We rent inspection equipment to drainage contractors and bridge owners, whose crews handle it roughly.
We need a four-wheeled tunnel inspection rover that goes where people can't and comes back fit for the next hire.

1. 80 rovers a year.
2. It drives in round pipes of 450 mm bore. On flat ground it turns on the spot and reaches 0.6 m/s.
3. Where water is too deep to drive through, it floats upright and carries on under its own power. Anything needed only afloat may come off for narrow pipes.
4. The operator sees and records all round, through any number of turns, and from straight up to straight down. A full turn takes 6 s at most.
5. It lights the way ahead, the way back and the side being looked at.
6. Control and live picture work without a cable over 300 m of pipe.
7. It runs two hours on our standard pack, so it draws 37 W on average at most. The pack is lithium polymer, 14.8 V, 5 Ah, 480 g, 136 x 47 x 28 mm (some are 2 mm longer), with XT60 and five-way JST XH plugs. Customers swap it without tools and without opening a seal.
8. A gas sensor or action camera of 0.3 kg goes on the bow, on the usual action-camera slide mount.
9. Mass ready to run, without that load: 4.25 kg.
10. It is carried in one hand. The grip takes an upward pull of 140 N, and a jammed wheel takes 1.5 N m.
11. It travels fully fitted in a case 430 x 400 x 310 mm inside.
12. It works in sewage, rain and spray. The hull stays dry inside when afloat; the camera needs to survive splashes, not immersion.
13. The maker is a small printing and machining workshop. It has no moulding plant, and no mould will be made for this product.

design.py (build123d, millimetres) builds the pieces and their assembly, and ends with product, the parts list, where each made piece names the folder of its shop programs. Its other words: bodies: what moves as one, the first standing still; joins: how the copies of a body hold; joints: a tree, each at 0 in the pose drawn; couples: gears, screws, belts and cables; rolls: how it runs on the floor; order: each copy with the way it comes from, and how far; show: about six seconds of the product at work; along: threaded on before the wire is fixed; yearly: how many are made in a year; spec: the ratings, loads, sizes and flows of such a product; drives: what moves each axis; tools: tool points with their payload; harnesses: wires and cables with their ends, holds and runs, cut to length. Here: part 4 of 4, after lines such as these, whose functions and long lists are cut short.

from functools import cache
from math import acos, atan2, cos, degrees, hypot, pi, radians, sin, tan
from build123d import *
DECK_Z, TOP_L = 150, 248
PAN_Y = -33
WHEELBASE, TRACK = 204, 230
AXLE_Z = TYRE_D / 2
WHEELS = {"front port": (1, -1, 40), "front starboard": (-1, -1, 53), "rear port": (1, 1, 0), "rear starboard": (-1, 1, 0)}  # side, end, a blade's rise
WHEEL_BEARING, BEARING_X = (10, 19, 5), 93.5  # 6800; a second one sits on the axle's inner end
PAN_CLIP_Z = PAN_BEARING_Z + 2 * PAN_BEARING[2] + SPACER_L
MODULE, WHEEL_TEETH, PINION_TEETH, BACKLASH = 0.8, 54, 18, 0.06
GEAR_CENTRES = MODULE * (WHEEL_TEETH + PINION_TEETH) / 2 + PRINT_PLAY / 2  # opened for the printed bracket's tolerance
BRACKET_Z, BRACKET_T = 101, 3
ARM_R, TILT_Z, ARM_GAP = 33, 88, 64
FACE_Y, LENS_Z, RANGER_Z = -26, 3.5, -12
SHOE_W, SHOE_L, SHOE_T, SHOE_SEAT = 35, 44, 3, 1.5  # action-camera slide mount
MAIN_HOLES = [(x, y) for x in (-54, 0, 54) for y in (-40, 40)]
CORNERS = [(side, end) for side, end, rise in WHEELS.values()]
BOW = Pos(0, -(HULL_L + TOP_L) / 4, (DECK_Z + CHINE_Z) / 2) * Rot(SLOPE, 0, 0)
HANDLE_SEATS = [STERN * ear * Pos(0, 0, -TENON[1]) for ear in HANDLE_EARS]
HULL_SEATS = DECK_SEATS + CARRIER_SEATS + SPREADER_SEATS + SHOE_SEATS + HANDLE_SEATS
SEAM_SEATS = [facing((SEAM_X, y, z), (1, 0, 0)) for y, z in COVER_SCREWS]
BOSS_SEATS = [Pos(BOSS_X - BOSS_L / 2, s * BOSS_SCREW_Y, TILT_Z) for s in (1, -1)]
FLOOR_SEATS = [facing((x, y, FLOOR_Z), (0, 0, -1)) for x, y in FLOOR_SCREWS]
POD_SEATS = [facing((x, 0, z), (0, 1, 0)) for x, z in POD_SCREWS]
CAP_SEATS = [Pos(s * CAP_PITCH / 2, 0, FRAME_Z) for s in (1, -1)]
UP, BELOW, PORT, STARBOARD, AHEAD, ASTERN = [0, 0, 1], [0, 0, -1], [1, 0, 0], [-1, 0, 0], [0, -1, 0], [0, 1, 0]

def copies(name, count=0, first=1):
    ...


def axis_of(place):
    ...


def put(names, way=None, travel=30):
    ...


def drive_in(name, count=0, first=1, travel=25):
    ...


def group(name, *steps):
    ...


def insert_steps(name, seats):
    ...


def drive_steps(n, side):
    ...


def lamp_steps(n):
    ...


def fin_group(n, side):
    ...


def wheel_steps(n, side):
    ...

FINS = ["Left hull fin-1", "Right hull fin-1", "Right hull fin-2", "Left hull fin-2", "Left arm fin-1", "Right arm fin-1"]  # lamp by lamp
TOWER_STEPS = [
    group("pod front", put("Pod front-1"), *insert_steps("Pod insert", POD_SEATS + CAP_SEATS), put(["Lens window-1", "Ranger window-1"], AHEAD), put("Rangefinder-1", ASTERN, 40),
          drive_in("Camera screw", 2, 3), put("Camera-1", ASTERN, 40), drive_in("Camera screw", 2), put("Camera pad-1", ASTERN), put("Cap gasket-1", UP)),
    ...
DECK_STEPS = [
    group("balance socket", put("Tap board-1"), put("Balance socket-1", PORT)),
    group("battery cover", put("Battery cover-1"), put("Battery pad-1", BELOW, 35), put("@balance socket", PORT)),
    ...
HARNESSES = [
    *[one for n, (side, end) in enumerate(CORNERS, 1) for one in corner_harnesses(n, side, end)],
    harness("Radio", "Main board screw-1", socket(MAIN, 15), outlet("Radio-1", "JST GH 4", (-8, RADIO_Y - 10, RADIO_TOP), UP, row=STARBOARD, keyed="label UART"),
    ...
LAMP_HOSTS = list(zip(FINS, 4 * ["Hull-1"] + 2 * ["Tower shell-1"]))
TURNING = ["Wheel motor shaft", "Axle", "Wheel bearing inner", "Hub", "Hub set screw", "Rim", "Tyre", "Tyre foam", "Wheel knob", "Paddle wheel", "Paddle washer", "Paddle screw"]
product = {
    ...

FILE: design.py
    "bodies": {
        "hull": ["Hull-1"],
        **{f"{name} wheel": [f"{piece}-{n}" for piece in TURNING] + [f"Wheel bearing inner-{n + 4}"] + copies("Axle set screw", 2, 2 * n - 1) for n, name in enumerate(WHEELS, 1)},
        "pinion": ["Pan pinion-1", "Pan motor shaft-1", "Pinion set screw-1"],
        "tower": ["Tower shell-1", "Tower cover-1", "Boss cap-1", "Tower floor-1", "Tower board-1", "Pan spigot-1", "Pan wheel-1", "Angle magnet-1", "Shaft circlip-1", "Slip ring-1", "Spigot O-ring-1", "Tilt servo-1",
                  *copies("Pan bearing inner", 2), *copies("Tilt sleeve", 2), *copies("Tilt bearing outer", 2), *[copy for name in ("Lamp board", "Lamp core", "Lamp screw", "Thermistor", "Grommet") for copy in copies(name, 2, 5)], *FINS[4:],
                  *copies("Floor insert", len(FLOOR_SEATS)), *copies("Tower insert", len(SEAM_SEATS + BOSS_SEATS)), "Floor gasket-1", "Cover gasket-1", *copies("Floor standoff", 4), *copies("Fin pad", 2),
                  *[copy for name in ("Pan wheel set", "Spigot", "Slip ring", "Tower board", "Floor", "Tower cover", "Boss", "Servo") for copy in copies(f"{name} screw")]],
        "pod": ["Pod front-1", "Pod back-1", "Card cap-1", "Cap gasket-1", "Camera-1", "Camera pad-1", "Memory card-1", "Rangefinder-1", "Lens window-1", "Ranger window-1", "Drive pivot-1", "Idle pivot-1", "Tilt servo output-1",
                *copies("Tilt bearing inner", 2), *copies("Tilt O-ring", 2), *copies("Pod insert", 6), *[copy for name in ("Pod", "Cross", "Cap", "Camera") for copy in copies(f"{name} screw")]],
    },
    "joins": [
        *[[copy, host, "press"] for name, seats, host in (("Hull insert", HULL_SEATS, "Hull-1"), ("Floor insert", FLOOR_SEATS, "Tower shell-1"), ("Tower insert", SEAM_SEATS + BOSS_SEATS, "Tower shell-1"),
                                                          ("Pod insert", POD_SEATS + CAP_SEATS, "Pod front-1")) for copy in copies(name, len(seats))],  # knurled and melted in
        *[[copy, "Heat spreader-1", "press"] for copy in copies("Standoff", len(MAIN_HOLES))],  # self-clinching
        *[[copy, "Pan housing-1", "press"] for copy in copies("Pan bearing outer", 2)],  # a push fit in H7, held between shoulder and circlip
        *[[copy, "Tower floor-1", "press"] for copy in copies("Floor standoff", 4)],  # self-clinching: the sheet flows into a groove under the head
        ["Pan seal-1", "Pan housing-1", "press"],
        *[[f"{a}-{n}", f"{b}-{n}", how] for n in range(1, 5) for a, b, how in (("Wheel bearing outer", "Carrier", "press"), ("Wheel seal", "Carrier", "press"), ("Tyre", "Rim", "glue"))],
        *[[f"Tilt bearing outer-{n}", f"Tilt sleeve-{n}", "press"] for n in (1, 2)],
        *[[copy, "Tower shell-1", "glue"] for copy in copies("Tilt sleeve", 2)],  # epoxy, in line on a mandrel
        *[[f"Wheel bearing inner-{n + k}", f"Axle-{n}", "glue"] for n in range(1, 5) for k in (0, 4)],  # retaining compound, of the grade that comes apart again
        *[[f"Wheel bearing outer-{n + 4}", f"Carrier-{n}", "glue"] for n in range(1, 5)],  # the same compound
        *[[copy, "Pan spigot-1", "glue"] for copy in copies("Pan bearing inner", 2)],  # the same compound: the tower slides in by hand, between shoulder and circlip
        ["Tilt bearing inner-1", "Drive pivot-1", "glue"], ["Tilt bearing inner-2", "Idle pivot-1", "glue"],  # the same compound
        *[[fin, host, "glue"] for fin, host in LAMP_HOSTS],  # the feet are potted in toughened epoxy for 120 C; a hull fin's blade has an elastic bond to the wall, of neutral-curing thermal silicone gel, 50 Shore 00
        *[[f"Thermistor-{n}", fin, "glue"] for n, fin in enumerate(FINS, 1)],
        *[[f"Lamp board-{n}", f"Lamp core-{n}", "glue"] for n in range(1, 7)],  # insulating thermal bonding film
        *[[f"Lamp core-{n}", seat, "glue"] for n, seats in enumerate(LAMP_HOSTS, 1) for seat in seats],  # thermal silicone, a second seal over the window
        *[[a, b, "glue"] for a, b in (("Pod back-1", "Pod front-1"), ("Drive pivot-1", "Pod front-1"), ("Drive pivot-1", "Pod back-1"), ("Idle pivot-1", "Pod front-1"), ("Idle pivot-1", "Pod back-1"),
                                      ("Pan spigot-1", "Tower floor-1"))],  # screwed down on a bead of silicone sealant
        ["Floor gasket-1", "Tower floor-1", "glue"], ["Cover gasket-1", "Tower cover-1", "glue"], ["Cap gasket-1", "Pod front-1", "glue"],  # self-adhesive
        *[[f"Grommet-{n}", host, "press"] for n, (fin, host) in enumerate(LAMP_HOSTS, 1)], ["Grommet-7", "Deck-1", "press"],  # and potted round their wires with sealant
        ["Access plug-1", "Deck-1", "press"],
        ["Lens window-1", "Pod front-1", "glue"], ["Ranger window-1", "Pod front-1", "glue"], ["Angle magnet-1", "Pan wheel-1", "glue"],
        ["Battery pad-1", "Battery cover-1", "glue"], ["Battery liner-1", "Deck-1", "glue"],
        ["Balance socket-1", "Tap board-1", "solder"], ["Balance socket-1", "Battery cover-1", "glue"], ["Tap board-1", "Battery cover-1", "glue"],  # potted
        *[[copy, "Heat spreader-1", "glue"] for copy in copies("Gap pad", 2)], *[[copy, "Tower floor-1", "glue"] for copy in copies("Fin pad", 2)], ["Camera pad-1", "Camera-1", "glue"],  # by their own tack
        ["Power socket-1", "Deck-1", "glue"],  # it and its screws are bedded in sealant
        ["Power plug-1", "Power socket-1", "press"], ["Balance plug-1", "Balance socket-1", "press"],  # held by their sprung contacts, and pulled by hand
        ["Battery-1", "Battery liner-1", "rests"],  # the pad presses on its middle with 52 N, 11 times its weight; it slides at about 35 N
        ["Battery-1", "Battery cover-1", "snap"],  # the catch springs in behind its end
    ],
    "joints": [
        *[{"name": f"{name} wheel", "type": "hinge", "on": "hull", "moves": f"{name} wheel", "at": [side * BEARING_X, end * WHEELBASE / 2, AXLE_Z], "axis": PORT} for name, (side, end, rise) in WHEELS.items()],
        {"name": "pan", "type": "hinge", "on": "hull", "moves": "tower", "at": [0, PAN_Y, PAN_CLIP_Z], "axis": UP},
        {"name": "pan pinion", "type": "hinge", "on": "hull", "moves": "pinion", "at": [0, PAN_Y - GEAR_CENTRES, BRACKET_Z], "axis": UP},
        {"name": "tilt", "type": "hinge", "on": "tower", "moves": "pod", "at": [0, PAN_Y, DECK_Z + TILT_Z], "axis": STARBOARD, "range": [-90, 90]},
    ],
    "couples": [{"follows": "pan pinion", "drive": "pan", "ratio": -WHEEL_TEETH / PINION_TEETH, "between": ["Pan pinion-1", "Pan wheel-1"]}],
    "drives": [
        *[{"joint": f"{name} wheel", "by": [f"Wheel motor-{n}", f"Wheel motor shaft-{n}"], "rated": 0.7, "peak": 1.5, "speed": 600, "brake": False} for n, name in enumerate(WHEELS, 1)],
        {"joint": "pan", "by": ["Pan motor-1", "Pan motor shaft-1"], "rated": 0.55, "peak": 1.0, "speed": 66, "brake": False},
        {"joint": "tilt", "by": ["Tilt servo-1", "Tilt servo output-1"], "rated": 0.16, "peak": 0.5, "speed": 90, "brake": False},
    ],
    "tools": [{"on": "Lens window-1", "at": [0, PAN_Y + FACE_Y, DECK_Z + TILT_Z + LENS_Z], "payload_kg": 0},
              {"on": "Shoe-1", "at": list((BOW * Pos(0, 0, SHOE_T)).position), "payload_kg": 0.3}],
    "rolls": {"along": AHEAD, "wheels": [[f"{name} wheel", f"Tyre-{n}"] for n, name in enumerate(WHEELS, 1)]},
    "harnesses": HARNESSES,
    "order": [
        put("Hull-1"), *insert_steps("Hull insert", HULL_SEATS),
        *[fin_group(n, side) for n, (side, end) in enumerate(CORNERS, 1)],
        *[{"put": [f"@fin {n}"], "path": [[0, -end * 12, 0], [-side * 5, 0, 0], [0, -end * 63, 0], [-side * 25, 0, 0], [0, 0, 90]]} for n, (side, end) in enumerate(CORNERS, 1)],
        group("tray", put("Heat spreader-1"), put(copies("Standoff", len(MAIN_HOLES)), BELOW), put("Radio-1", UP), drive_in("Radio screw"), put(copies("Gap pad", 2), UP)),
        put("@tray", UP, 100), drive_in("Spreader screw"), put("Main board-1", UP, 90), drive_in("Main board screw"),
        *[step for n, (side, end) in enumerate(CORNERS, 1) for step in drive_steps(n, side)],
        *[step for n in range(1, 5) for step in lamp_steps(n)],
        put("Shoe-1", axis_of(BOW)), drive_in("Shoe screw"), put("Handle-1", axis_of(HANDLE_SEATS[0])), {"put": copies("Handle screw"), "path": [[55 * v for v in axis_of(HANDLE_SEATS[0])], [0, -40, 40]]},
        put("Deck gasket-1", UP), *TOWER_STEPS, *DECK_STEPS, put("@deck", UP, 100), drive_in("Deck screw"),
        *[step for n, (side, end) in enumerate(CORNERS, 1) for step in wheel_steps(n, side)],
        put("Memory card-1", UP), put("Card cap-1", UP), drive_in("Cap screw"), put(copies("Antenna", 2), UP),
        put("Battery-1", PORT, 150), put("Power plug-1", UP), put("Balance plug-1", PORT),
    ],
    "show": [{"light": True, "seconds": 0.4}, {"move": {"roll": 440}, "seconds": 1.6}, {"move": {"pan": 70, "tilt": 60}, "seconds": 1.2},
             {"move": {"pan": 180, "tilt": -35}, "seconds": 1.7}, {"move": {"roll": 0, "pan": 360, "tilt": 0}, "seconds": 2.8}],
    "spec": {"grams": 4250,
             "volts": 14.8, "watts": 37, "run_hours": 2,
             "loads": [{"on": "Handle-1", "newtons": 140, "way": UP},  # three times its weight
                       {"joint": "front port wheel", "newton_metres": 1.5}]},
}
